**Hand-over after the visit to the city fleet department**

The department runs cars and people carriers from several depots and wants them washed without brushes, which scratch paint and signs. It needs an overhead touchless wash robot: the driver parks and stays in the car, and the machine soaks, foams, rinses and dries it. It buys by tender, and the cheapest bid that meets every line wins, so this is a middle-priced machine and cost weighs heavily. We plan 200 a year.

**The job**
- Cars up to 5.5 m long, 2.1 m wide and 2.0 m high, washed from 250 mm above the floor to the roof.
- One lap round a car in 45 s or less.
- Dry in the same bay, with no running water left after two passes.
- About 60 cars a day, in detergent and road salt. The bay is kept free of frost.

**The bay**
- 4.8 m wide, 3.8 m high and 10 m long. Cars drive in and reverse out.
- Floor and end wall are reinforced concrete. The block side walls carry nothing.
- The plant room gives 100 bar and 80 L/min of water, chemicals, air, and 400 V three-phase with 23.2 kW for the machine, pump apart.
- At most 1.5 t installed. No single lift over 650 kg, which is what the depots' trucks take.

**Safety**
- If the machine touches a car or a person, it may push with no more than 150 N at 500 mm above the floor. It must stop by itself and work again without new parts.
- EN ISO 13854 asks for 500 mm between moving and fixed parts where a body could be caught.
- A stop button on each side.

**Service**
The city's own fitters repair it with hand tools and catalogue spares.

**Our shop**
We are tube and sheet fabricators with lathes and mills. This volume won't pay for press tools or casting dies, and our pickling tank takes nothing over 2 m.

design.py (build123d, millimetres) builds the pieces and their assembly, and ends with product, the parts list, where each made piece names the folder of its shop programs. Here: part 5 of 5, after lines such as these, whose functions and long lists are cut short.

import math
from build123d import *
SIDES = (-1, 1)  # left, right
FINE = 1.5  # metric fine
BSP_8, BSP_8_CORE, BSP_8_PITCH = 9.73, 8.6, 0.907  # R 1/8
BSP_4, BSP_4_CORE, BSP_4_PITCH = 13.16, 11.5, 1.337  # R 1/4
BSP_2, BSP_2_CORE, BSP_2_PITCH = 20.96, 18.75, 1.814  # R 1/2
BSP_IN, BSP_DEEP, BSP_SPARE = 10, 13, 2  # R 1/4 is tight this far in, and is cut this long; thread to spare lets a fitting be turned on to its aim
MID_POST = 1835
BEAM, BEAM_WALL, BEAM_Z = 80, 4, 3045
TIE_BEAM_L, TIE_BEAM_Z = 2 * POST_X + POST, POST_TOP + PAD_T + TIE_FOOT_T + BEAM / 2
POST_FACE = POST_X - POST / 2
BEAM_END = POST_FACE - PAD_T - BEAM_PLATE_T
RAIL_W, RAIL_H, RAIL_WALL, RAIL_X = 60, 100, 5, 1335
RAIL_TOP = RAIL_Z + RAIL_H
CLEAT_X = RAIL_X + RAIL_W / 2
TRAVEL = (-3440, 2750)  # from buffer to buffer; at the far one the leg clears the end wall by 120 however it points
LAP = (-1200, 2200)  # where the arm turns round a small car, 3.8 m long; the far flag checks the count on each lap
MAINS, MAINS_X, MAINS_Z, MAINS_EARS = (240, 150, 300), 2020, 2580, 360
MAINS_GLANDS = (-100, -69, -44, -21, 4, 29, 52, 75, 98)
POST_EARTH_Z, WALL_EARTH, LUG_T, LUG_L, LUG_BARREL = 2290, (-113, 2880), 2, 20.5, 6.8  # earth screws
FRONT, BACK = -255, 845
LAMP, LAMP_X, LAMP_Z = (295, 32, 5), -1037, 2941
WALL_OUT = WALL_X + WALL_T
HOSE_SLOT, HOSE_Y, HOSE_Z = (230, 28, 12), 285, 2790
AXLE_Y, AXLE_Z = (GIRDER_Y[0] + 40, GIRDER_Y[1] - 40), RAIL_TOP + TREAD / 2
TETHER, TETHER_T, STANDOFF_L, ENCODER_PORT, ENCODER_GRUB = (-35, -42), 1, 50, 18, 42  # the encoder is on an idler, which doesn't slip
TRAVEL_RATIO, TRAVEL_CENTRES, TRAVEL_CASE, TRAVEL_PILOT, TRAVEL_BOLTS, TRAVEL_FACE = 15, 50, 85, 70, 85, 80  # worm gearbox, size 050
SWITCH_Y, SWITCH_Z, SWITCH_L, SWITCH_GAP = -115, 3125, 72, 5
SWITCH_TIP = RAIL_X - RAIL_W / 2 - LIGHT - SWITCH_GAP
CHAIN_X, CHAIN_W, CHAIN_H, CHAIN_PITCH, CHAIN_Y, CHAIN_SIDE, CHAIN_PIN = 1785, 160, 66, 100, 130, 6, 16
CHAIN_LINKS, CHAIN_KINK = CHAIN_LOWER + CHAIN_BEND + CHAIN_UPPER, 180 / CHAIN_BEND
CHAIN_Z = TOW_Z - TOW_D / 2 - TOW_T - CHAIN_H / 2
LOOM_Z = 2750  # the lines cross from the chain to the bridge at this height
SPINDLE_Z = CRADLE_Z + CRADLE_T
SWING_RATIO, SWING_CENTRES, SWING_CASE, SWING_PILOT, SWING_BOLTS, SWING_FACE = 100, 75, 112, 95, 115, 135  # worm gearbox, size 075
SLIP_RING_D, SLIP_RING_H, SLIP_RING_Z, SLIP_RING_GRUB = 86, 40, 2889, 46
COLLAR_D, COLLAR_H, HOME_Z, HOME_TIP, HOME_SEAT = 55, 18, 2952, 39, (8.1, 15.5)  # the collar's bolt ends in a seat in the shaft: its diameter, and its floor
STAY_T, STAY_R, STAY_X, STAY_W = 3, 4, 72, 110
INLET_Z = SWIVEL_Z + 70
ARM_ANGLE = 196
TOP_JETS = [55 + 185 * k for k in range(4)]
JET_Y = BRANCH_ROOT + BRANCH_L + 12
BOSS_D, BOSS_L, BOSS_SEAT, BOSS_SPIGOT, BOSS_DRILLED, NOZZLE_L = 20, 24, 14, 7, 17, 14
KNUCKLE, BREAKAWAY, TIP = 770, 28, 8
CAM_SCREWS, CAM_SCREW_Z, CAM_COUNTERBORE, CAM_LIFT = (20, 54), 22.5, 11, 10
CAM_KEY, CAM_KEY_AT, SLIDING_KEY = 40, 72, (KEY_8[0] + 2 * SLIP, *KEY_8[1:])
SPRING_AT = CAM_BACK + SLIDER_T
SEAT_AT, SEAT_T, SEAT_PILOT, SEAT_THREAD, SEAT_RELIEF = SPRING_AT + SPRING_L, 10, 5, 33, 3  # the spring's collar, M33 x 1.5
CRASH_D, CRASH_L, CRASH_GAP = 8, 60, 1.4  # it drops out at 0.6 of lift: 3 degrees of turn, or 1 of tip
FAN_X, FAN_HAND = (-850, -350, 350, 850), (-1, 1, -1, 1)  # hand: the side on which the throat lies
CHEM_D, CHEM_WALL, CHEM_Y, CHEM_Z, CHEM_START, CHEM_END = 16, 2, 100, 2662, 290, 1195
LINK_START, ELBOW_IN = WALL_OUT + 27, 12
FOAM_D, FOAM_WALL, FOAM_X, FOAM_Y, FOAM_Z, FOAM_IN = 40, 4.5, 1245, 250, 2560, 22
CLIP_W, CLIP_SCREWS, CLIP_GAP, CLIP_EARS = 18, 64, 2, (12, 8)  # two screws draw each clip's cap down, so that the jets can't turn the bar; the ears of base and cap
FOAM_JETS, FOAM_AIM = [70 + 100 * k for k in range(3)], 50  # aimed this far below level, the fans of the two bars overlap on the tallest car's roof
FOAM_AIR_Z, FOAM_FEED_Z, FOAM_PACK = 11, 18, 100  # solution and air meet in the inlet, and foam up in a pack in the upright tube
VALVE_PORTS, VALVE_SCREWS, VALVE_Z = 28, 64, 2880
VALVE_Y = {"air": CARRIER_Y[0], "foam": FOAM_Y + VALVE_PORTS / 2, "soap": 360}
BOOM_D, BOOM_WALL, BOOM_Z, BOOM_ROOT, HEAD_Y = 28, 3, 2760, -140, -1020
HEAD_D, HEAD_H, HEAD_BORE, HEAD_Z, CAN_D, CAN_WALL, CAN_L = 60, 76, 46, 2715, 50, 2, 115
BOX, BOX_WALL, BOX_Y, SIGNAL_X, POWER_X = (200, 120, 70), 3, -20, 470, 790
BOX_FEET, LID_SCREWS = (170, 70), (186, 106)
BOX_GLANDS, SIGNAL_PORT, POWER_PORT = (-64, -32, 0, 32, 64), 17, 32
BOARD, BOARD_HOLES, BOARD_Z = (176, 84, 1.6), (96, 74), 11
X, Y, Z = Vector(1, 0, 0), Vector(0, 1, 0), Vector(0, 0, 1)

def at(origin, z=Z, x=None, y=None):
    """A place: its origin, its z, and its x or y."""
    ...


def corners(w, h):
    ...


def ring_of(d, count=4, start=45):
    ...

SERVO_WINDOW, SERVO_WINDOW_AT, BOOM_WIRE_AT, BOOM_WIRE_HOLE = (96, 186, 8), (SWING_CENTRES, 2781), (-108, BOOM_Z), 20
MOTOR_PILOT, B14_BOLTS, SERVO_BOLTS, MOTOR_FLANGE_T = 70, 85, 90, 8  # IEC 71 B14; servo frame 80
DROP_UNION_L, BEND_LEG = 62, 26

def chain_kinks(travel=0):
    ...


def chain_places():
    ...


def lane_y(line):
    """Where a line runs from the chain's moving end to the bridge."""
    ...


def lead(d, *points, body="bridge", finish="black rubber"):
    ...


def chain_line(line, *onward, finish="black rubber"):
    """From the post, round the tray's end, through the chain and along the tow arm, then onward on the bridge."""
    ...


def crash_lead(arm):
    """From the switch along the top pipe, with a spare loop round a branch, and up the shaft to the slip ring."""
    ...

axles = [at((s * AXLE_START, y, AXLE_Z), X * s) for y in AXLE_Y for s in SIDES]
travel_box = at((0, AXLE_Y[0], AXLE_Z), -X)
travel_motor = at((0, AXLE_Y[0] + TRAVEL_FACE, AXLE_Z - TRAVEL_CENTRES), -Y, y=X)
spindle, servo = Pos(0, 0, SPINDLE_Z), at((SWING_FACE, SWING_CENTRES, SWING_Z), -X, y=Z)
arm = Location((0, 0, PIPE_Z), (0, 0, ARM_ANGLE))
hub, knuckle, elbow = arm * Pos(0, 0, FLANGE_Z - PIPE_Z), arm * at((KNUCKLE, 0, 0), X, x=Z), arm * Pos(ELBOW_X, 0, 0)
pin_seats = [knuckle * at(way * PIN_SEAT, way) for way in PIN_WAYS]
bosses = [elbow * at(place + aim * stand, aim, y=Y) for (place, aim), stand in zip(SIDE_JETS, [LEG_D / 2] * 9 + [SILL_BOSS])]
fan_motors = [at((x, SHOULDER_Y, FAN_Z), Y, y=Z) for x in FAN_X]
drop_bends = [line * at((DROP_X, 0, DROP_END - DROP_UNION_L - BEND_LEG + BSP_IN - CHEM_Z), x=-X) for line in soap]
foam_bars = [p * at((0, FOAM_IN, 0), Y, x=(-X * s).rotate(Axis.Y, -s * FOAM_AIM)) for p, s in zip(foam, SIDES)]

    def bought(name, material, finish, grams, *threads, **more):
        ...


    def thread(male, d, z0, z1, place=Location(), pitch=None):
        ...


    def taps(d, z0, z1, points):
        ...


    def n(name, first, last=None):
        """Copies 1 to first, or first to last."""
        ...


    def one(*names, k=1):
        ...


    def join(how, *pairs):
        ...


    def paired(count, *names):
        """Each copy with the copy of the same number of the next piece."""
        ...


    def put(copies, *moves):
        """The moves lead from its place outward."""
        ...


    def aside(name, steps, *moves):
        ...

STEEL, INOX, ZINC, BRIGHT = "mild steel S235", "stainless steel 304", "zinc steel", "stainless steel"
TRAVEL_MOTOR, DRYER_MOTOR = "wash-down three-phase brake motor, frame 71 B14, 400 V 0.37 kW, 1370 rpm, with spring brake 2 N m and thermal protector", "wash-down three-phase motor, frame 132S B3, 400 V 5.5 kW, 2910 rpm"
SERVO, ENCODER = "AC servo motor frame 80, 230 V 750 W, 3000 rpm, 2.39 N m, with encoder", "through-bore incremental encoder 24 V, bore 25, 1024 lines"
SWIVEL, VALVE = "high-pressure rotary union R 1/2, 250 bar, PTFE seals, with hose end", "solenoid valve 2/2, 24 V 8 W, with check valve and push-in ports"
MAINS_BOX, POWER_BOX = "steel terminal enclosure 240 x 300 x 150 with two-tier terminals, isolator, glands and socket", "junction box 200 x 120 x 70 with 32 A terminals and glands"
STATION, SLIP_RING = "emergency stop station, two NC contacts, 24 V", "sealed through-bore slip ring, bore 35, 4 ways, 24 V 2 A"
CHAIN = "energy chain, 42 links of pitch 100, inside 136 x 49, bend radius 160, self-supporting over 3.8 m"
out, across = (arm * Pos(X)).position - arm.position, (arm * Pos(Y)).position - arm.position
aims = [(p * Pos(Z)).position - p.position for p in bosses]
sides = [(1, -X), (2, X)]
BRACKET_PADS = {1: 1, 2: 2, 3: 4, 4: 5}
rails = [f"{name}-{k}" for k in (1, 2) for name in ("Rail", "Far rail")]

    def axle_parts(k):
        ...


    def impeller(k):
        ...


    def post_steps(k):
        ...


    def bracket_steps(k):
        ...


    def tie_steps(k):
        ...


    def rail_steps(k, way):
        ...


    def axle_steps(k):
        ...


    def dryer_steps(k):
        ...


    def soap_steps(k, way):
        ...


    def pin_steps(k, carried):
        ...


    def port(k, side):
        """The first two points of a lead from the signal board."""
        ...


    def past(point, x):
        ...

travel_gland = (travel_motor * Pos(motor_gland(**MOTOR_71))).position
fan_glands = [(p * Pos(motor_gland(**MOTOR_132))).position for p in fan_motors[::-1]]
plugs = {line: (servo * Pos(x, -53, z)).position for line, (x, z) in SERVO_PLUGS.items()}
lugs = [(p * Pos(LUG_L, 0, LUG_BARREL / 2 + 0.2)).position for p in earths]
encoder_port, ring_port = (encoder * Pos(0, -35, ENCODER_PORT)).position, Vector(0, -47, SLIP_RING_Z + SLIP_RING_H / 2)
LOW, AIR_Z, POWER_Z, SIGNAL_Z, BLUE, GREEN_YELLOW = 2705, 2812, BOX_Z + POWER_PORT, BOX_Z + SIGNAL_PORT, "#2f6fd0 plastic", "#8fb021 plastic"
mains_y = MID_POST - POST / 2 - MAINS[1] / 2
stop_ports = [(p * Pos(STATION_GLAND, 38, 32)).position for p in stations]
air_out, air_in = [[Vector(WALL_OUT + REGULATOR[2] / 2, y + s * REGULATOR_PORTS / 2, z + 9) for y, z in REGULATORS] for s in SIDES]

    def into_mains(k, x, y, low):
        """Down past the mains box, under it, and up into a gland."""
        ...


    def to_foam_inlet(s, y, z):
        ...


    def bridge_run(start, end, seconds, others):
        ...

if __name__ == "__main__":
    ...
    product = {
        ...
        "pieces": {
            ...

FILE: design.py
            "Dryer motor": bought(DRYER_MOTOR, "aluminium", "#30343a paint", 29820),
            "Dryer rotor": bought(DRYER_MOTOR, "steel C45", "steel", 12180, thread(False, 12, 80, 52)),
            "Swing servo": bought(SERVO, "aluminium", "black paint", 1900),
            "Swing rotor": bought(SERVO, "steel", "steel", 900),
            "Travel encoder": bought(ENCODER, "aluminium", "black paint", 230),
            "Encoder hub": bought(ENCODER, INOX, BRIGHT, 120, thread(False, 6, 19, 12.5, at((0, 0, ENCODER_GRUB), Y))),
            "Slip ring": bought(SLIP_RING, "aluminium", "black paint", 340),
            "Slip ring rotor": bought(SLIP_RING, "aluminium", "aluminium", 160, thread(False, 6, 24, 17.5, at((0, 0, SLIP_RING_GRUB), X))),
            "Left impeller": bought("balanced forward-curved impeller 340 x 80 for 3000 rpm, bore 38, left hand", "aluminium", "aluminium", 2700),
            "Right impeller": bought("balanced forward-curved impeller 340 x 80 for 3000 rpm, bore 38, right hand", "aluminium", "aluminium", 2700),
            "Swivel body": bought(SWIVEL, INOX, BRIGHT, 1250),
            "Swivel rotor": bought(SWIVEL, INOX, BRIGHT, 330, thread(True, BSP_2, 0, -14)),
            "Jet nozzle": bought("flat jet nozzle R 1/4, 40 degrees, size 025, 5.6 L/min at 100 bar", INOX, BRIGHT, 20, thread(True, BSP_4, BSP_SPARE, -BSP_IN)),
            "Wide nozzle": bought("flat jet nozzle R 1/4, 65 degrees, size 025, 5.6 L/min at 100 bar", INOX, BRIGHT, 20, thread(True, BSP_4, BSP_SPARE, -BSP_IN)),
            "Sill nozzle": bought("flat jet nozzle R 1/4, 50 degrees, size 025, 5.6 L/min at 100 bar", INOX, BRIGHT, 20, thread(True, BSP_4, BSP_SPARE, -BSP_IN)),
            "Foam nozzle": bought("flat fan nozzle R 1/8, 65 degrees, orifice 2", INOX, BRIGHT, 14, thread(True, BSP_8, BSP_SPARE, -6)),
            "Jet elbow": bought("high-pressure elbow Rp 1/4 female", INOX, BRIGHT, 60, *[thread(False, BSP_4, 22, 9, at((0, 0, 0), way)) for way in (Z, X)]),
            "Pipe plug": bought("hexagon plug R 1/2", INOX, BRIGHT, 70, thread(True, BSP_2, 0, -14)),
            "Water coupler": bought("bulkhead hose coupling for SAE 100R17 DN12, 210 bar", INOX, BRIGHT, 170, thread(True, 24, 0, -28, pitch=FINE)),
            "Soap coupler": bought("push-in bulkhead union 12", INOX, BRIGHT, 70, thread(True, 16, 0, -28, pitch=FINE)),
            "Air coupler": bought("push-in bulkhead union 8", INOX, BRIGHT, 80, thread(True, 16, 0, -28, pitch=FINE)),
            "Wall union": bought("crimp bulkhead union 16 to 20", INOX, BRIGHT, 150, thread(True, 24, 0, -28, pitch=FINE)),
            "Feed elbow": bought("reducing elbow, crimp 16 to push-in 10", INOX, BRIGHT, 70),
            "Drop elbow": bought("crimp elbow 20", INOX, BRIGHT, 90),
            "Drop union": bought("crimp union 20 to Rp 1/4 female", INOX, BRIGHT, 110, thread(False, BSP_4, DROP_UNION_L, DROP_UNION_L - 13)),
            "Drop bend": bought("45 degree elbow R 1/4 male", INOX, BRIGHT, 55, *[thread(True, BSP_4, BEND_LEG - BSP_IN, BEND_LEG, at((0, 0, 0), way, x=Y)) for way in (Z, (X - Z).normalized())]),
            "Soap nozzle": bought("quick-change plastic spray nozzle Rp 1/4", "PP", "#f0a01e plastic", 25, thread(False, BSP_4, -BSP_IN, 3)),
            "Foam elbow": bought("PVC pressure elbow 40, solvent sockets", "PVC", "#8d9296 plastic", 110),
            "Foam cap": bought("PVC end cap 40", "PVC", "#33373c plastic", 25),
            "Foam inlet": bought("PVC cap 40 with push-in tee, 10 and 8", "PVC", "#8d9296 plastic", 38),
            "Foam pack": bought("open-cell foaming cartridge 32 x 100", "foam", "grey plastic", 3),
            "Pipe clip": bought("two-screw pipe clamp 40, base with M5 inserts", "PP", "grey plastic", 22,
                                *[thread(False, 5, 0, -CLIP_EARS[0], Pos(s * CLIP_SCREWS / 2, 0, FOAM_X - WALL_OUT - CLIP_GAP / 2)) for s in SIDES]),
            "Clip cap": bought("two-screw pipe clamp 40, cap", "PP", "grey plastic", 9),
            "Valve": bought(VALVE, INOX, BRIGHT, 450),
            "Air valve": bought(VALVE, INOX, BRIGHT, 450),
            "Air regulator": bought("miniature air pressure regulator, 0.5 to 6 bar, push-in 8", "PBT", "#1d2547 plastic", 55, thread(False, 6, 0, 9)),
            "Valve coil": bought(VALVE, "PA6", "#23408f plastic", 170),
            "Chain link": bought(CHAIN, "PA6-GF30", "#1b1c1e plastic", 230),
            **{name: bought(CHAIN, "PA6-GF30", "#1b1c1e plastic", 150) for name in ("Chain fixed end", "Chain moving end")},
            "Proximity switch": bought("inductive proximity switch M12x1, 24 V PNP, non-flush, range 10", "brass", "chrome", 35, thread(True, 12, 0, -SWITCH_L, pitch=1)),
            "Crash switch": bought("inductive proximity switch M8x1, 24 V PNP, flush, range 2, IP69K", INOX, BRIGHT, 16, thread(True, CRASH_D, 0, -CRASH_L, pitch=1)),
            "Ultrasonic sensor": bought("waterproof ultrasonic distance sensor M30x1.5, 24 V, range 3 m", "PBT", "white plastic", 40, thread(True, 30, 0, 18, pitch=FINE)),
            "Signal lamp": bought("self-adhesive red LED light bar 24 V 3 W", "PC", "#f5202a plastic", 60),
            "Mains box": bought(MAINS_BOX, "steel", "#3c5a86 paint", 4300),
            "Mains terminals": bought(MAINS_BOX, "PA6", "grey plastic", 700),
            "Stop station": bought(STATION, "PC", "yellow plastic", 170),
            "Stop button": bought(STATION, "PC", "red plastic", 30),
            "Signal box": bought("junction box 200 x 120 x 70 with glands", "PC", "light grey plastic", 330, *taps(4, BOX[2], BOX[2] - 12, corners(*LID_SCREWS)), *taps(3, BOARD_Z, BOX_WALL, corners(*BOARD_HOLES))),
            "Power box": bought(POWER_BOX, "PC", "light grey plastic", 350, *taps(4, BOX[2], BOX[2] - 12, corners(*LID_SCREWS))),
            "Power terminals": bought(POWER_BOX, "PA6", "grey plastic", 380),
            "Box lid": bought("junction box lid 200 x 120 with gasket", "PC", "light grey plastic", 110),
        },
        "bodies": {
            "frame": [],
            "bridge": [
                *one("Gearbox plate", "Cradle", "Boom plate", "Boom socket", "Earth nut", "Edge trim", "Wall grommet", "Cradle grommet", "Fascia", "Rear fascia", "Signal lamp", "Travel gearbox", "Travel motor", "Travel encoder", "Encoder standoff", "Encoder screw", "Slip ring", "Air valve", "Tow flange", "Tow tube", "Tow plug", "Tow plate", "Chain moving end",
                     "Bearing housing", "Lip seal", "Swing gearbox", "Swing servo", "Swivel stay", "Swivel body", "Boom", "Boom grommet", "Sensor head", "Sensor can", "Can plug", "Ultrasonic sensor", "Signal box", "Signal board", "Power box", "Power terminals"),
                *[copy for count, names in {
                    2: ("End wall", "Girder", "Dryer beam", "Sill", "Loom rest", "Slot trim", "Hanger trim", "Side tie", "Pipe hanger", "Box shelf", "Fascia end", "Fascia end left", "Upper cover", "Tow tie", "Shaft bearing outer", "Stay screw", "Side outlet", "Roof outlet", "Chemical pipe", "Nozzle stem", "Feed elbow",
                        "Wall union", "Link tube", "Drop elbow", "Drop tube", "Drop union", "Drop bend", "Foam tube", "Foam inlet", "Foam elbow", "Foam bar", "Foam cap", "Foam pack", "Valve", "Air regulator", "Regulator screw", "Boom screw", "Box lid"),
                    3: ("Proximity switch", "Valve coil"),
                    4: ("Axle cheek", "Gearbox screw", "Travel motor bolt", "Keeper pin", "Keeper nut", "Tow screw", "Tow nut", "Housing screw", "Servo screw", "Motor deck", "Fan plate", "Dryer motor", "Scroll", "Inlet cone", "Inlet guard", "Outlet guard", "Soap nozzle", "Pipe clip", "Clip screw", "Clip cap", "Board screw"),
                    6: ("Switch nut", "Valve screw", "Foam nozzle"),
                    8: ("Scroll gasket", "Cover screw", "Axle bearing", "Box screw", "Lid screw", "Clamp screw"),
                    16: ("Beam bush", "Fascia screw", "Bearing bolt", "Bearing nut", "Deck bolt", "Deck nut", "Foot bolt", "Foot nut", "Outlet washer", "Outlet screw"),
                    20: ("Scroll screw", "Guard screw"),
                    56: ("Scroll nut",)}.items() for name in names for copy in n(name, count)],
                *n("Union nut", 2, 3), *n("Chain screw", 3, 4), *n("Chain nut", 3, 4), *n("Rivet nut", 16), *one("Earth lug", "Earth washer", "Earth screw", k=2)],
            "drive axle": [*axle_parts(1), *axle_parts(2), *n("Line shaft", 2), *n("Coupling", 4), *n("Coupling bolt", 8), *n("Coupling nut", 8), *one("Gearbox shaft", "Gearbox key", "Travel worm wheel")],
            "left idler": axle_parts(3),
            "right idler": [*axle_parts(4), *one("Encoder hub", "Encoder grub screw")],
            "travel rotor": one("Travel rotor", "Travel worm"),
            "swing rotor": one("Swing rotor", "Swing worm"),
            "arm": [*one("Hollow shaft", "Shaft flange", "Hub dowel", "Bearing spacer", "Shaft nut", "Shaft key", "Swing worm wheel", "Slip ring rotor", "Slip ring screw", "Home collar", "Collar bolt", "Swivel rotor",
                         "Arm hub", "O ring", "Top pipe", "Tail cap", "Pipe plug", "Lead wrap", "Knuckle socket", "Ball seal"),
                    *n("Shaft bearing inner", 2), *n("Hub screw", 4), *n("Branch", 4), *n("Jet elbow", 4), *n("Jet nozzle", 4), *n("Pipe tie", 3), *n("Knuckle pin", 4)],
            **{f"roller {k}": one("Knuckle roller", "Pin bush", k=k) for k in (1, 2)},
            "knuckle": [*one("Knuckle plate", "Knuckle case", "Knuckle head", "Head bush", "Thrust seat", "Crash switch", "Crash switch nut"), *n("Knuckle cheek", 2), *n("Pin bush", 3, 4), *n("Cheek screw", 2), *n("Case bolt", 4)],
            "leg": [*one("Knuckle pivot", "Stop paddle", "Thrust race", "Spring collar", "Knuckle spring", "Cam key", "Ball nipple", "Nipple seal", "Leg pipe", "Leg plug", "Elbow wrap", "Elbow wrap left", "Slant sleeve", "Upright sleeve"),
                    *n("Wrap tie", 2), *n("Nozzle boss", 10), *n("Jet nozzle", 5, 10), *n("Wide nozzle", 3), "Sill nozzle-1", *n("Slant strip", 2), *n("Upright strip", 2)],
            "cam": [*one("Knuckle cam", "Cam slider"), *n("Cam screw", 4)],
            **{f"link {k}": [f"Chain link-{k}"] for k in range(1, CHAIN_LINKS + 1)},
            **{f"dryer {k}": [impeller(k), *one("Dryer rotor", "Impeller washer", "Impeller lock washer", "Impeller screw", k=k)] for k in range(1, 5)},
        },
        "joins": [  # the spring collar, and each screw without a lock nut or lock washer, have thread locker, which is not listed
            *join("weld",  # MIG fillets, before galvanising
                  *paired(4, "Post pad", "Post", "Base plate"), *paired(4, "Post cap", "Post"), *paired(4, "Gusset", "Beam plate", "Rail bracket", "Gusset"), ("Post-4", one("Tray arm", "Hose plate")), ("Cross beam-1", [*n("Base plate", 5, 6), "Rail pad-3", "Rail pad-6"]),
                  *[(f"Rail bracket-{k}", f"Rail pad-{pad}") for k, pad in BRACKET_PADS.items()], *[(f"Tie beam-{k + 1}", n("Tie foot", 4)[k::2]) for k in (0, 1)],
                  ("Rail-1", ["Far rail-1", "Rail flag-1"]), ("Far rail-2", ["Rail-2", "Rail flag-2"]), *zip(rails, n("End stop", 4)), *[(rails[r], f"Rail cleat-{k}") for k, r in enumerate((0, 1, 1, 2, 3, 3), 1)],
                  (n("End wall", 2), [*n("Girder", 2), *n("Dryer beam", 2), *n("Sill", 2)]), *paired(2, "End wall", "Side tie"),
                  ("Girder-1", [*n("Axle cheek", 2), *one("Gearbox plate", "Boom plate")]), ("Girder-2", n("Axle cheek", 3, 4)), (one("Girder", "Dryer beam"), ["Cradle-1", *n("Box shelf", 2)]),
                  (n("Dryer beam", 2), n("Pipe hanger", 2)), ("Boom plate-1", one("Sill", "Boom socket")), *paired(4, "Motor deck", "Fan plate"),
                  ("Sill-1", n("Loom rest", 2)), *[(f"Dryer beam-{k + 1}", n("Beam bush", 16)[k::2]) for k in (0, 1)]),
            *join("weld",  # TIG, on the stainless pieces
                  ("Fascia-1", one("Fascia end", "Fascia end left")), ("Rear fascia-1", one("Fascia end", "Fascia end left", k=2)), ("Tow tube-1", one("Tow flange", "Tow plate")), ("Hollow shaft-1", "Shaft flange-1"),
                  ("Top pipe-1", [*one("Arm hub", "Tail cap", "Knuckle socket"), *n("Branch", 4)]), ("Leg pipe-1", [*one("Knuckle pivot", "Leg plug"), *n("Nozzle boss", 10)]), ("Knuckle pivot-1", "Stop paddle-1"),
                  *paired(2, "Chemical pipe", "Nozzle stem"), ("Sensor head-1", one("Boom", "Sensor can"))),
            *join("press", *[(f"Tie beam-{k + 1}", n("Beam plug", 4)[k::2]) for k in (0, 1)], (n("Shaft bearing inner", 2), "Hollow shaft-1"), (["Shaft bearing outer-2", "Lip seal-1"], "Bearing housing-1"),
                  ("Can plug-1", "Sensor can-1"), ("Tow plug-1", "Tow tube-1"), ("Hub dowel-1", "Shaft flange-1"), *paired(2, "Foam pack", "Foam tube"), (n("Knuckle pin", 4), "Knuckle socket-1"),
                  *zip(n("Pin bush", 4), [*n("Knuckle roller", 2), *n("Knuckle cheek", 2)]), ("Head bush-1", "Knuckle head-1"), ("Ball nipple-1", "Knuckle pivot-1")),
            *join("overmould", *paired(4, "Tyre", "Wheel")),
            *join("crimp", *paired(2, "Feed elbow", "Chemical pipe", "Wall union", "Link tube", "Drop elbow", "Drop tube", "Drop union")),  # so the nozzles keep their aim
            *join("crimp", ("Tray arm-1", n("Rivet nut", 17, 18)), *[(f"Scroll-{k}", n("Scroll nut", 14 * k - 13, 14 * k)) for k in range(1, 5)],
                  *[(tube, n("Rivet nut", 4 * k - 3, 4 * k)) for k, tube in enumerate(("Girder-1", "Sill-1", "Girder-2", "Sill-2"), 1)]),
            *join("tie", (n("Wrap tie", 2), one("Elbow wrap", "Elbow wrap left")), (n("Pipe tie", 3), "Top pipe-1"), (n("Tow tie", 2), "Tow tube-1")),
            *join("glue", *paired(2, "Foam inlet", "Foam tube", "Foam elbow", "Foam bar", "Foam cap"), ("Leg pipe-1", one("Slant sleeve", "Upright sleeve")),
                  ("Slant sleeve-1", n("Slant strip", 2)), ("Upright sleeve-1", n("Upright strip", 2)), ("Signal lamp-1", "Fascia-1"), ("Lead wrap-1", "Top pipe-1"), *zip(n("Scroll gasket", 8), [*n("Fan plate", 4), *n("Inlet cone", 4)])),
            *join("clamp", *[(n(half, 2 * k - 1, 2 * k), f"Foam tube-{k}") for half in ("Pipe clip", "Clip cap") for k in (1, 2)]),
        ],
        "joints": [
            {"name": "travel", "type": "slide", "on": "frame", "moves": "bridge", "at": [RAIL_X, AXLE_Y[0], RAIL_TOP], "axis": [0, 1, 0], "range": list(TRAVEL)},
            {"name": "swing", "type": "hinge", "on": "bridge", "moves": "arm", "at": [0, 0, SPINDLE_Z], "axis": [0, 0, 1]},  # endless
            {"name": "tip", "type": "hinge", "on": "arm", "moves": "knuckle", "at": list(knuckle.position), "axis": list(across), "range": [-TIP, TIP], "holds_by": one("Knuckle roller", "Knuckle cam")},
            {"name": "breakaway", "type": "hinge", "on": "knuckle", "moves": "leg", "at": list(knuckle.position), "axis": list(out), "range": [-BREAKAWAY, BREAKAWAY], "holds_by": one("Knuckle roller", "Knuckle cam")},
            {"name": "cam", "type": "slide", "on": "leg", "moves": "cam", "at": list(knuckle.position + out * CAM_KEY_AT), "axis": list(out), "range": [0, CAM_LIFT]},
            *[{"name": f"roller {k}", "type": "hinge", "on": "arm", "moves": f"roller {k}", "at": list(pin_seats[k - 1].position), "axis": [0, 0, 1]} for k in (1, 2)],
            *[{"name": f"link {k}", "type": "hinge", "on": f"link {k - 1}" if k > 1 else "frame", "moves": f"link {k}", "at": list(p.position), "axis": [1, 0, 0], "range": [-kink, CHAIN_KINK + 2 - kink], "limp": True}
              for k, (p, kink) in enumerate(zip(chain_places(), chain_kinks()), 1)],
            *[{"name": name, "type": "hinge", "on": "bridge", "moves": name, "at": list(place.position), "axis": list(axis)} for name, place, axis in (
                ("drive axle", travel_box, -X), ("left idler", axles[2], -X), ("right idler", axles[3], -X), ("travel rotor", travel_motor, Y), ("swing rotor", servo, X),
                *[(f"dryer {k + 1}", fan_motors[k], Y * FAN_HAND[k]) for k in range(4)])],
        ],
        # Both wheels of an axle meet their buffers together; the left one is named
        "stops": [{"joint": "travel", "at": TRAVEL[0], "between": one("Tyre", "Buffer")}, {"joint": "travel", "at": TRAVEL[1], "between": ["Tyre-3", "Buffer-2"]},
                  *[{"joint": "breakaway", "at": s * BREAKAWAY, "between": one("Stop paddle", "Knuckle head")} for s in SIDES],
                  *[{"joint": "tip", "at": s * TIP, "between": one("Knuckle plate", "Knuckle socket")} for s in SIDES]],
        "loops": [{"between": [f"link {CHAIN_LINKS}", "bridge"], "at": [CHAIN_X, CHAIN_Y, CHAIN_Z], "axis": [1, 0, 0]}],
        "followers": [{"joint": "cam", "between": ["Knuckle cam-1", *n("Knuckle roller", 2)], "toward": -1}],
        "springs": [{"copy": "Knuckle spring-1", "from": ["cam", list(knuckle.position + out * SPRING_AT)], "to": ["leg", list(knuckle.position + out * SEAT_AT)]}],
        "couples": [
            *[{"follows": name, "drive": "travel", "between": [wheel, rail], "friction": True} for name, wheel, rail in (("drive axle", "Tyre-2", "Rail-2"), ("left idler", "Tyre-3", "Far rail-1"), ("right idler", "Tyre-4", "Far rail-2"))],
            {"follows": "travel rotor", "drive": "drive axle", "ratio": TRAVEL_RATIO, "between": one("Travel worm", "Travel worm wheel"), "unit": True},
            {"follows": "swing rotor", "drive": "swing", "ratio": SWING_RATIO, "between": one("Swing worm", "Swing worm wheel"), "unit": True},
        ],
        "drives": [
            {"joint": "travel", "by": one("Travel motor", "Travel rotor"), "rated": 620, "peak": 930, "speed": 478, "brake": True},  # 2.58 N m x 15 x 0.8 on treads of 100; ramps of 2 s; the brake stops it in 110
            {"joint": "swing", "by": one("Swing servo", "Swing rotor"), "rated": 130, "peak": 180, "speed": 48},  # 2.39 N m x 100 x 0.55; the driver limits peak and speed; ramps of 1.5 s
            *[{"joint": f"dryer {k}", "by": one("Dryer motor", "Dryer rotor", k=k), "rated": 18, "peak": 40, "speed": 17460} for k in range(1, 5)],
        ],
        "tools": [{"on": "Jet nozzle-7", "at": list((bosses[4] * Pos(0, 0, BOSS_L + NOZZLE_L)).position), "payload_kg": 3}],  # the water in the arm
        # Supply. The cabinet (PLC, inverter, servo driver, contactors, safety relay) stands in the plant room and plugs into the mains box.
        #   All circuits lie behind its main breaker and residual current device, and each has a breaker of its own there.
        #   400 V 3-phase, 4 x 10.6 A, each from its own motor breaker and contactor, started in turn: "dryers" 13 x 2.5 mm2 to the power box, then 4 x 2.5 mm2 to each dryer motor.
        #   0 to 400 V, 1.1 A (1.7 peak), from the inverter: "travel" 4 x 1 mm2, screened, to the travel motor, with a pair for its thermal protector
        #     and a pair for its brake, which a contact of the safety relay holds off with 24 V, 0.8 A.
        #   230 V, 4.5 A (13 peak), from the servo driver: "servo" 4 x 1.5 mm2 to the swing servo; "feedback" brings its encoder back.
        #   24 V DC, 2 A, from the cabinet's supply: "signals" 14 x 0.75 mm2 to the signal board and its fuse. PLC inputs: two end switches, home switch, crash switch (through the
        #     slip ring), travel encoder A and B, ultrasonic sensor. PLC outputs: air valve, foam valve, soap valve, signal lamp. Each has a lead of its own from the board.
        #   The contacts of both stop buttons go through the mains box to the safety relay. The crash switch, which is on only while the leg is seated and its lead whole,
        #     holds a relay in the same loop. When the loop opens, pump and dryers drop out, the travel brake falls in, and the servo brakes for 0.3 s before its torque goes off.
        #   Earth: each motor has a core in its cable. From the mains box, 10 mm2 goes to a screw on the post, and "earth" to one on the bridge, whose wheels insulate it.
        # The lines are tied to the chain's combs, the loom rests and the frame; those ties are left off
        "cables": [
            chain_line("dryers", (985, lane_y("dryers"), LOOM_Z), (985, lane_y("dryers"), POWER_Z), (POWER_X + 72, lane_y("dryers"), POWER_Z)),
            chain_line("travel", (620, lane_y("travel"), LOOM_Z), (620, lane_y("travel"), 3060), (travel_gland.X, travel_gland.Y, 3060), travel_gland),
            *[chain_line(line, (x, lane_y(line), LOOM_Z), (x - 100, plugs[line].Y, LOW), (plugs[line].X, plugs[line].Y, LOW), plugs[line]) for line, x in (("servo", 510), ("feedback", 480))],
            chain_line("signals", (640, lane_y("signals"), LOOM_Z), (640, lane_y("signals"), SIGNAL_Z), (SIGNAL_X + BOARD[0] / 2 - 1, lane_y("signals"), SIGNAL_Z)),
            chain_line("water", (320, lane_y("water"), LOOM_Z), (320, 0, INLET_Z), (STAY_X + 31, 0, INLET_Z), finish=BLUE),
            *[chain_line(line, (x, lane_y(line), LOOM_Z), (x, lane_y(line), VALVE_Z), (x, y, VALVE_Z), (FOAM_X + 23, y, VALVE_Z), finish=BLUE) for (line, y), x in zip(VALVE_Y.items(), (1312, 1335, 1360))],
            chain_line("earth", (WALL_OUT + 12, WALL_EARTH[0], LOOM_Z), lugs[1] - Z * 25, lugs[1], finish=GREEN_YELLOW),
            lead(7, (MAINS_X + MAINS_GLANDS[6], mains_y, MAINS_Z - 85), (MAINS_X + MAINS_GLANDS[6], mains_y, POST_EARTH_Z), lugs[0] + X * 50, lugs[0], body="frame", finish=GREEN_YELLOW),
            *[lead(12, (POWER_X + BOX_GLANDS[k], BOX_Y + 35, POWER_Z), (POWER_X + BOX_GLANDS[k], 100 + 13 * k, POWER_Z), (g.X - 155, 100 + 13 * k, POWER_Z), (g.X - 155, 100 + 13 * k, g.Z), g - X * 155, g) for k, g in enumerate(fan_glands)],
            lead(5, *port(0, 1), (300, 80, SIGNAL_Z + 10), (-1120, 80, SIGNAL_Z + 10), (-1120, 80, SWITCH_Z), (-1120, SWITCH_Y, SWITCH_Z), (SWITCH_L - SWITCH_TIP - 3, SWITCH_Y, SWITCH_Z)),
            lead(5, *port(1, 1), past(port(1, 1)[1], 1120), (1120, 90, SWITCH_Z), (1120, SWITCH_Y, SWITCH_Z), (SWITCH_TIP - SWITCH_L + 3, SWITCH_Y, SWITCH_Z)),
            *[lead(5, *port(k, 1), past(port(k, 1)[1], FOAM_X), (FOAM_X, port(k, 1)[1][1], z), (FOAM_X, y, z), (FOAM_X, y, VALVE_Z + 64)) for k, y, z in zip((2, 3, 4), VALVE_Y.values(), (2980, 2988, 2996))],
            lead(5, *port(0, -1), past(port(0, -1)[1], 365), (290, -62, 2930), (200, -62, 2930), (90, -95, ring_port.Z), (0, -95, ring_port.Z), ring_port),
            crash_lead(arm),
            lead(5, *port(1, -1), past(port(1, -1)[1], 350), (280, -70, HOME_Z), (210, -70, HOME_Z), (150, 0, HOME_Z), (HOME_TIP + SWITCH_L - 3, 0, HOME_Z)),
            lead(5, *port(2, -1), past(port(2, -1)[1], 330), (330, *BOOM_WIRE_AT), (0, *BOOM_WIRE_AT), (0, HEAD_Y, BOOM_Z), (0, HEAD_Y, HEAD_Z + 21)),
            lead(5, *port(3, -1), past(port(3, -1)[1], 345), (345, port(3, -1)[1][1], 2840), (345, -215, 2840), (345, -215, LAMP_Z), (LAMP_X, -215, LAMP_Z), (LAMP_X, FRONT + 5, LAMP_Z)),
            lead(5, *port(4, -1), past(port(4, -1)[1], 640), (640, -120, 3110), (900, -40, 3110), (1165, -40, 3110), (1165, 785, 3110), (encoder_port.X, 785, 3110), encoder_port - Z * 50, encoder_port),
            lead(7, stop_ports[0], (*list(stop_ports[0])[:2], SWITCH_Z), (CLEAT_X + 15, stop_ports[0].Y, SWITCH_Z), (CLEAT_X + 15, mains_y + 30, SWITCH_Z), (POST_FACE - 2, mains_y + 30, SWITCH_Z),
                 *into_mains(7, POST_FACE - 2, mains_y + 30, MAINS_Z - 235), body="frame"),
            lead(7, stop_ports[1], (*list(stop_ports[1])[:2], TIE_BEAM_Z), (-BEAM_END, MID_POST - BEAM / 2 - 4, TIE_BEAM_Z), (BEAM_END - 100, MID_POST - BEAM / 2 - 4, TIE_BEAM_Z), (POST_FACE - 2, mains_y + 45, TIE_BEAM_Z),
                 *into_mains(8, POST_FACE - 2, mains_y + 45, MAINS_Z - 235), body="frame"),
            *[lead(10, (FOAM_X, y, VALVE_Z - 23), (FOAM_X, y, HOSE_Z), (x, y, HOSE_Z), (x, y, CHEM_Z), (x, CHEM_Y + ELBOW_IN + 1, CHEM_Z), finish="black plastic")
              for x, y in [(s * (CHEM_START - ELBOW_IN), VALVE_Y["soap"] - s * VALVE_PORTS / 2) for s in SIDES]],
            lead(10, (FOAM_X, FOAM_Y, VALVE_Z - 23), to_foam_inlet(1, FOAM_Y, FOAM_FEED_Z + 1), finish="white plastic"),
            lead(10, (FOAM_X, FOAM_Y + VALVE_PORTS, VALVE_Z - 23), (FOAM_X, FOAM_Y + VALVE_PORTS, HOSE_Z), (-FOAM_X, FOAM_Y, HOSE_Z), to_foam_inlet(-1, FOAM_Y, FOAM_FEED_Z + 1), finish="white plastic"),
            *[lead(8, (FOAM_X, y, VALVE_Z - 23), (FOAM_X, y, AIR_Z), (x, y, AIR_Z), (x, p.Y, AIR_Z), (p.X, p.Y, AIR_Z), p, finish="white plastic")
              for p, x, y in zip(air_in, (1300, 1312), [VALVE_Y["air"] - s * VALVE_PORTS / 2 for s in SIDES])],
            lead(8, air_out[0], air_out[0] + Z * 42, *[to_foam_inlet(1, FOAM_Y + y, FOAM_AIR_Z) for y in (60, 13)], finish="white plastic"),
            lead(8, air_out[1], (air_out[1].X, air_out[1].Y, HOSE_Z), *[(x, HOSE_Y + 103, HOSE_Z) for x in (FOAM_X, -FOAM_X)], *[to_foam_inlet(-1, y, FOAM_AIR_Z) for y in (HOSE_Y + 103, FOAM_Y + 13)], finish="white plastic"),
        ],
        "order": [
            *[step for k in range(1, 5) for step in post_steps(k)], put(n("Anchor", 16), Z * 150),
            *aside("far beam", [put("Cross beam-1"), put(n("Base plate", 5, 6), Y * 50), put(["Rail pad-3", "Rail pad-6"], Z * 50)], -Y * 300), put("Tray cleat-1", -Y * 100), put(n("Anchor", 17, 26), -Y * 150),
            *[step for k in range(1, 5) for step in bracket_steps(k)],
            *[put(n("Post bolt", 8 * k - 7, 8 * k), -way * 400) for k, way in sides],
            *rail_steps(*sides[0]), *rail_steps(*sides[1]), put(n("Rail washer", 12), Z * 130), put(n("Rail bolt", 12), Z * 130), *tie_steps(1), *tie_steps(2), put(n("Tie bolt", 16), Z * 100),
            *[step for k, way in ((1, Y), (2, -Y)) for step in (put([f"Buffer-{k}", f"Buffer-{k + 2}"], way * 50), put([f"Buffer nut-{k}", f"Buffer nut-{k + 2}"], -way * 40))],
            put(n("Rivet nut", 17, 18), Z * 30), put("Chain tray-1", Z * 100), put([*n("Tray screw", 2), *n("Cleat screw", 2)], Z * 80), put([*one("Water coupler", "Air coupler"), *n("Soap coupler", 2)], Z * 50), put(["Union nut-1", *n("Coupler nut", 3)], -Z * 40),
            put(one("Mains box", "Mains terminals"), -Y * 50), *[put(one("Stop station", "Stop button", k=k), -Y * 50) for k in (1, 2)], put(n("Post screw", 6), -Y * 170), *[put(copy, -Y * 40) for copy in one("Earth lug", "Earth washer", "Earth screw")],
            *aside("bridge", [
                put("End wall-1"), put([*n("Girder", 2), *n("Dryer beam", 2), *n("Sill", 2)], X * 50), put("End wall-2", X * 50), put(n("Side tie", 2), -Z * 60),
                put([*n("Axle cheek", 2), "Gearbox plate-1"], Y * 80), put(n("Axle cheek", 3, 4), -Y * 80), put("Cradle-1", -Z * 400), put(n("Pipe hanger", 2), -Z * 250), put(n("Box shelf", 2), Z * 150),
                put("Boom plate-1", -Y * 60), put("Boom socket-1", -Y * 100), put(n("Beam bush", 16), Z * 120), put(n("Loom rest", 2), Z * 30),
                *[put(n("Rivet nut", 4 * k - 3, 4 * k), Z * (30 if k % 2 else -30)) for k in range(1, 5)], put([*one("Edge trim", "Wall grommet", "Cradle grommet"), *n("Slot trim", 2), *n("Hanger trim", 2)], X * 30),
                *[put(copy, X * 40) for copy in one("Earth lug", "Earth washer", "Earth screw", k=2)], put("Earth nut-1", -X * 30), put(n("Air regulator", 2), X * 30), put(n("Regulator screw", 2), -X * 30),
                *aside("bearing housing", [put("Bearing housing-1"), put(one("Shaft bearing outer", "Shaft bearing inner"), -Z * 50), put("Lip seal-1", -Z * 30), put("Bearing spacer-1", Z * 110), put(one("Shaft bearing outer", "Shaft bearing inner", k=2), Z * 60)], Z * 330),
                *aside("shaft", [put("Hollow shaft-1"), put("Shaft flange-1", -Z * 60), put("Hub dowel-1", -Z * 30), put("O ring-1", -Z * 30)], -Z * 400), put("Shaft nut-1", Z * 240), put("Shaft key-1", out * 30),
                put(one("Swing gearbox", "Swing worm wheel", "Swing worm"), Z * 235, Y * 150), put(n("Housing screw", 4), -Z * 250), put(one("Swing servo", "Swing rotor"), X * 150), put(n("Servo screw", 4), X * 200),
                put("Swivel stay-1", Z * 200), put(one("Slip ring", "Slip ring rotor"), Z * 200), put(n("Stay screw", 2), Z * 200), put("Slip ring screw-1", out * 30),
                *[step for k, way in sides for step in (put(f"Proximity switch-{k}", way * 90), put(f"Switch nut-{2 * k - 1}", way * 70), put(f"Switch nut-{2 * k}", -way * 30))],
                put("Home collar-1", Z * 200), put("Collar bolt-1", -out * 16, Z * 200),
                put("Switch nut-5", Z * 200), put("Proximity switch-3", X * 90), put("Switch nut-6", X * 70), put(one("Swivel body", "Swivel rotor"), Z * 200),
                put(one("Travel gearbox", "Travel worm wheel", "Travel worm"), X * 20, Z * 250), put(n("Gearbox screw", 4), -X * 40), put(one("Travel motor", "Travel rotor"), Y * 60), *[put(f"Travel motor bolt-{k}", -Y * 18, X * math.copysign(150, y)) for k, (_, y) in enumerate(ring_of(B14_BOLTS), 1)],
                *aside("gearbox shaft", [put("Gearbox shaft-1"), put("Gearbox key-1", Y * 20)], X * 300, Z * 200),
                *[step for k, way in sides for step in (put(f"Coupling-{k}", way * 100, Z * 200), put(f"Line shaft-{k}", way * 60, Z * 200), put(f"Coupling-{k + 2}", way * 40, Z * 200))],
                *[step for k in range(1, 5) for step in axle_steps(k)], put(n("Coupling bolt", 8), Y * 100), put(n("Coupling nut", 8), -Y * 30),
                put("Encoder standoff-1", -X * 30), put(one("Travel encoder", "Encoder hub"), -X * 80), put("Encoder screw-1", -X * 60), put("Encoder grub screw-1", Z * 20),
                put("Signal box-1", Z * 120), put(one("Power box", "Power terminals"), Z * 120), put(n("Box screw", 8), Z * 100), put("Signal board-1", Z * 100), put(n("Board screw", 4), Z * 100), put(n("Box lid", 2), Z * 50), put(n("Lid screw", 8), Z * 40),
                *[step for k in range(1, 5) for step in dryer_steps(k)], put(n("Deck bolt", 16), Z * 450), put(n("Deck nut", 16), -Z * 40),
                put(n("Outlet guard", 4), -Z * 250), put([*n("Side outlet", 2), *n("Roof outlet", 2)], -Z * 250), *[put(n(name, first, first + 7), way * 40, -Z * 250) for name in ("Outlet washer", "Outlet screw") for first, way in ((1, -Y), (9, Y))]], Z * 900),
            *[step for k, way in sides for step in (put(n("Keeper pin", 2 * k - 1, 2 * k), way * 200), put(n("Keeper nut", 2 * k - 1, 2 * k), -way * 26, Z * 300), *soap_steps(k, way))],
            *[put([valve, coil], X * 50) for valve, coil in zip(["Air valve-1", *n("Valve", 2)], n("Valve coil", 3))], put(n("Valve screw", 6), X * 100),
            *aside("tow arm", [put("Tow flange-1"), put("Tow tube-1", X * 30), put("Tow plate-1", -Z * 30), put("Tow plug-1", X * 20)], X * 50), put(n("Tow screw", 4), X * 40), put(n("Tow nut", 4), -X * 30),
            put("Chain fixed end-1", Z * 100), put("Chain moving end-1", -Z * 100), put(n("Chain screw", 2), Z * 100), put(n("Chain screw", 3, 4), -Z * 100), put(n("Chain nut", 2), -Z * 30), put(n("Chain nut", 3, 4), Z * 30),
            *[{"put": [link], "in_place": "opened"} for link in n("Chain link", CHAIN_LINKS)],  # a link's ears spring open over the next one's pins
            *[step for k, name, way in ((1, "Fascia", -Y), (2, "Rear fascia", Y)) for step in (
                *aside(name.lower(), [put(f"{name}-1"), put(one("Fascia end", "Fascia end left", k=k), -way * 150)], way * 200),
                put(n("Fascia screw", 8 * k - 7, 8 * k - 4), Z * 30), put(n("Fascia screw", 8 * k - 3, 8 * k), -Z * 30), put(f"Upper cover-{k}", way * 200))],
            *[put(n("Cover screw", 4 * k - 3, 4 * k), way * 30) for k, way in sides], put(one("Signal lamp", "Boom grommet"), -Y * 30),
            *aside("sensor boom", [put("Sensor head-1"), put("Sensor can-1", Z * 30), put("Boom-1", Y * 40), put("Ultrasonic sensor-1", -Z * 40), put("Can plug-1", Z * 30)], -Y * 200), put(n("Boom screw", 2), X * 30),
            *aside("top arm", [put("Top pipe-1"), put("Arm hub-1", Z * 50), put("Tail cap-1", -out * 30), put("Knuckle socket-1", out * 30), put(n("Branch", 4), across * 30), put(n("Jet elbow", 4), across * 30), put("Pipe plug-1", -out * 30)], -Z * 100),
            put(n("Hub screw", 4), -Z * 30),
            put("Ball seal-1", out * 30), put("Knuckle plate-1", out * 80), *[step for k, copy in enumerate([*n("Knuckle roller", 2), *n("Knuckle cheek", 2)], 1) for step in pin_steps(k, copy)],
            put(n("Cheek screw", 2), -out * 30), put("Knuckle case-1", out * 80),
            *aside("leg", [
                put("Knuckle pivot-1"), put("Stop paddle-1", out * 40), put("Leg pipe-1", out * 30), put("Leg plug-1", -Z * 30), put(n("Nozzle boss", 4), aims[0] * 30), put(n("Nozzle boss", 5, 9), -out * 30), put("Nozzle boss-10", aims[-1] * 30),
                *aside("knuckle head", [put("Knuckle head-1"), put("Head bush-1", -out * 60)], -out * 200), put(one("Thrust seat", "Thrust race"), -out * 150), put("Spring collar-1", -out * 150), put("Cam key-1", Z * 60), put("Knuckle spring-1", -out * 150),
                *aside("cam", [put("Cam slider-1"), put("Knuckle cam-1", -out * 20), put(n("Cam screw", 4), -out * 30)], -out * 100),
                *aside("nipple", [put("Ball nipple-1"), put("Nipple seal-1", out * 20)], -out * 40)], out * 200),
            put(n("Case bolt", 4), -out * 210), put("Crash switch-1", -out * 60), put("Crash switch nut-1", -out * 20),
            put(n("Jet nozzle", 4), -Z * 30), put([*n("Jet nozzle", 5, 6), *n("Wide nozzle", 2)], aims[0] * 30), put([*n("Jet nozzle", 7, 10), "Wide nozzle-3"], -out * 30), put("Sill nozzle-1", aims[-1] * 30),
            put("Slant sleeve-1", -aims[0] * 100), put("Upright sleeve-1", -Z * 30, out * 100), put("Elbow wrap-1", -across * 60), put("Elbow wrap left-1", across * 60),
            {"put": [*n("Wrap tie", 2), *n("Pipe tie", 3), *n("Tow tie", 2)], "in_place": "tied"}, {"put": ["Lead wrap-1"], "in_place": "wound"},
            *[put(f"{name} strip-{k}", across * s * 20) for name in ("Slant", "Upright") for k, s in zip((1, 2), SIDES)],
        ],

        "show": [
            {"light": True, "seconds": 0.2},
            *bridge_run(0, LAP[1], 1.2, {"swing": (0, 180 - ARM_ANGLE)}),
            {"move": {"swing": -ARM_ANGLE}, "seconds": 1.2},
            *bridge_run(LAP[1], LAP[0], 1.7, {}),
            {"move": {"swing": -180 - ARM_ANGLE}, "seconds": 1.2},
            *bridge_run(LAP[0], 0, 1, {"swing": (-180 - ARM_ANGLE, -360), **{f"dryer {k}": (0, 1440) for k in range(1, 5)}}),
        ],
        "stands": False,
        "mounted": [*n("Base plate", 6), "Tray cleat-1", *n("Anchor", 26)],  # four plates on the floor; two, and the cleat, on the bay's end wall
        "spec": {
            "grams": 1_361_000,
            "volts": 400, "watts": 23200,
            "flows": [{"of": "water", "bar": 100, "in": [STAY_X + 25, 0, INLET_Z], "out": list((bosses[-1] * Pos(0, 0, BOSS_L + 4)).position), "bore": 5},
                      {"of": "water", "bar": 100, "in": [STAY_X + 25, 0, INLET_Z], "out": list((arm * Pos(TOP_JETS[-1], JET_Y, -26)).position), "bore": 5},
                      {"of": "water", "bar": 5, "in": [CHEM_START + 30, CHEM_Y, CHEM_Z], "out": list((drop_bends[1] * Pos((X - Z).normalized() * (BEND_LEG + 20))).position), "bore": 5},  # with soap
                      {"of": "water", "bar": 3, "in": list(to_foam_inlet(1, FOAM_Y, FOAM_AIR_Z)), "out": list((foam_bars[1] * Pos(FOAM_D / 2 + 4, 0, FOAM_JETS[-1])).position), "bore": 5}],  # as foam
            "loads": [{"in": "Top pipe-1", "bar": 100}, {"in": "Leg pipe-1", "bar": 100}, {"on": "Leg pipe-1", "newtons": 130, "way": list(out), "at": list(bosses[4].position)}],  # ten jets of 13 N
        },
    }
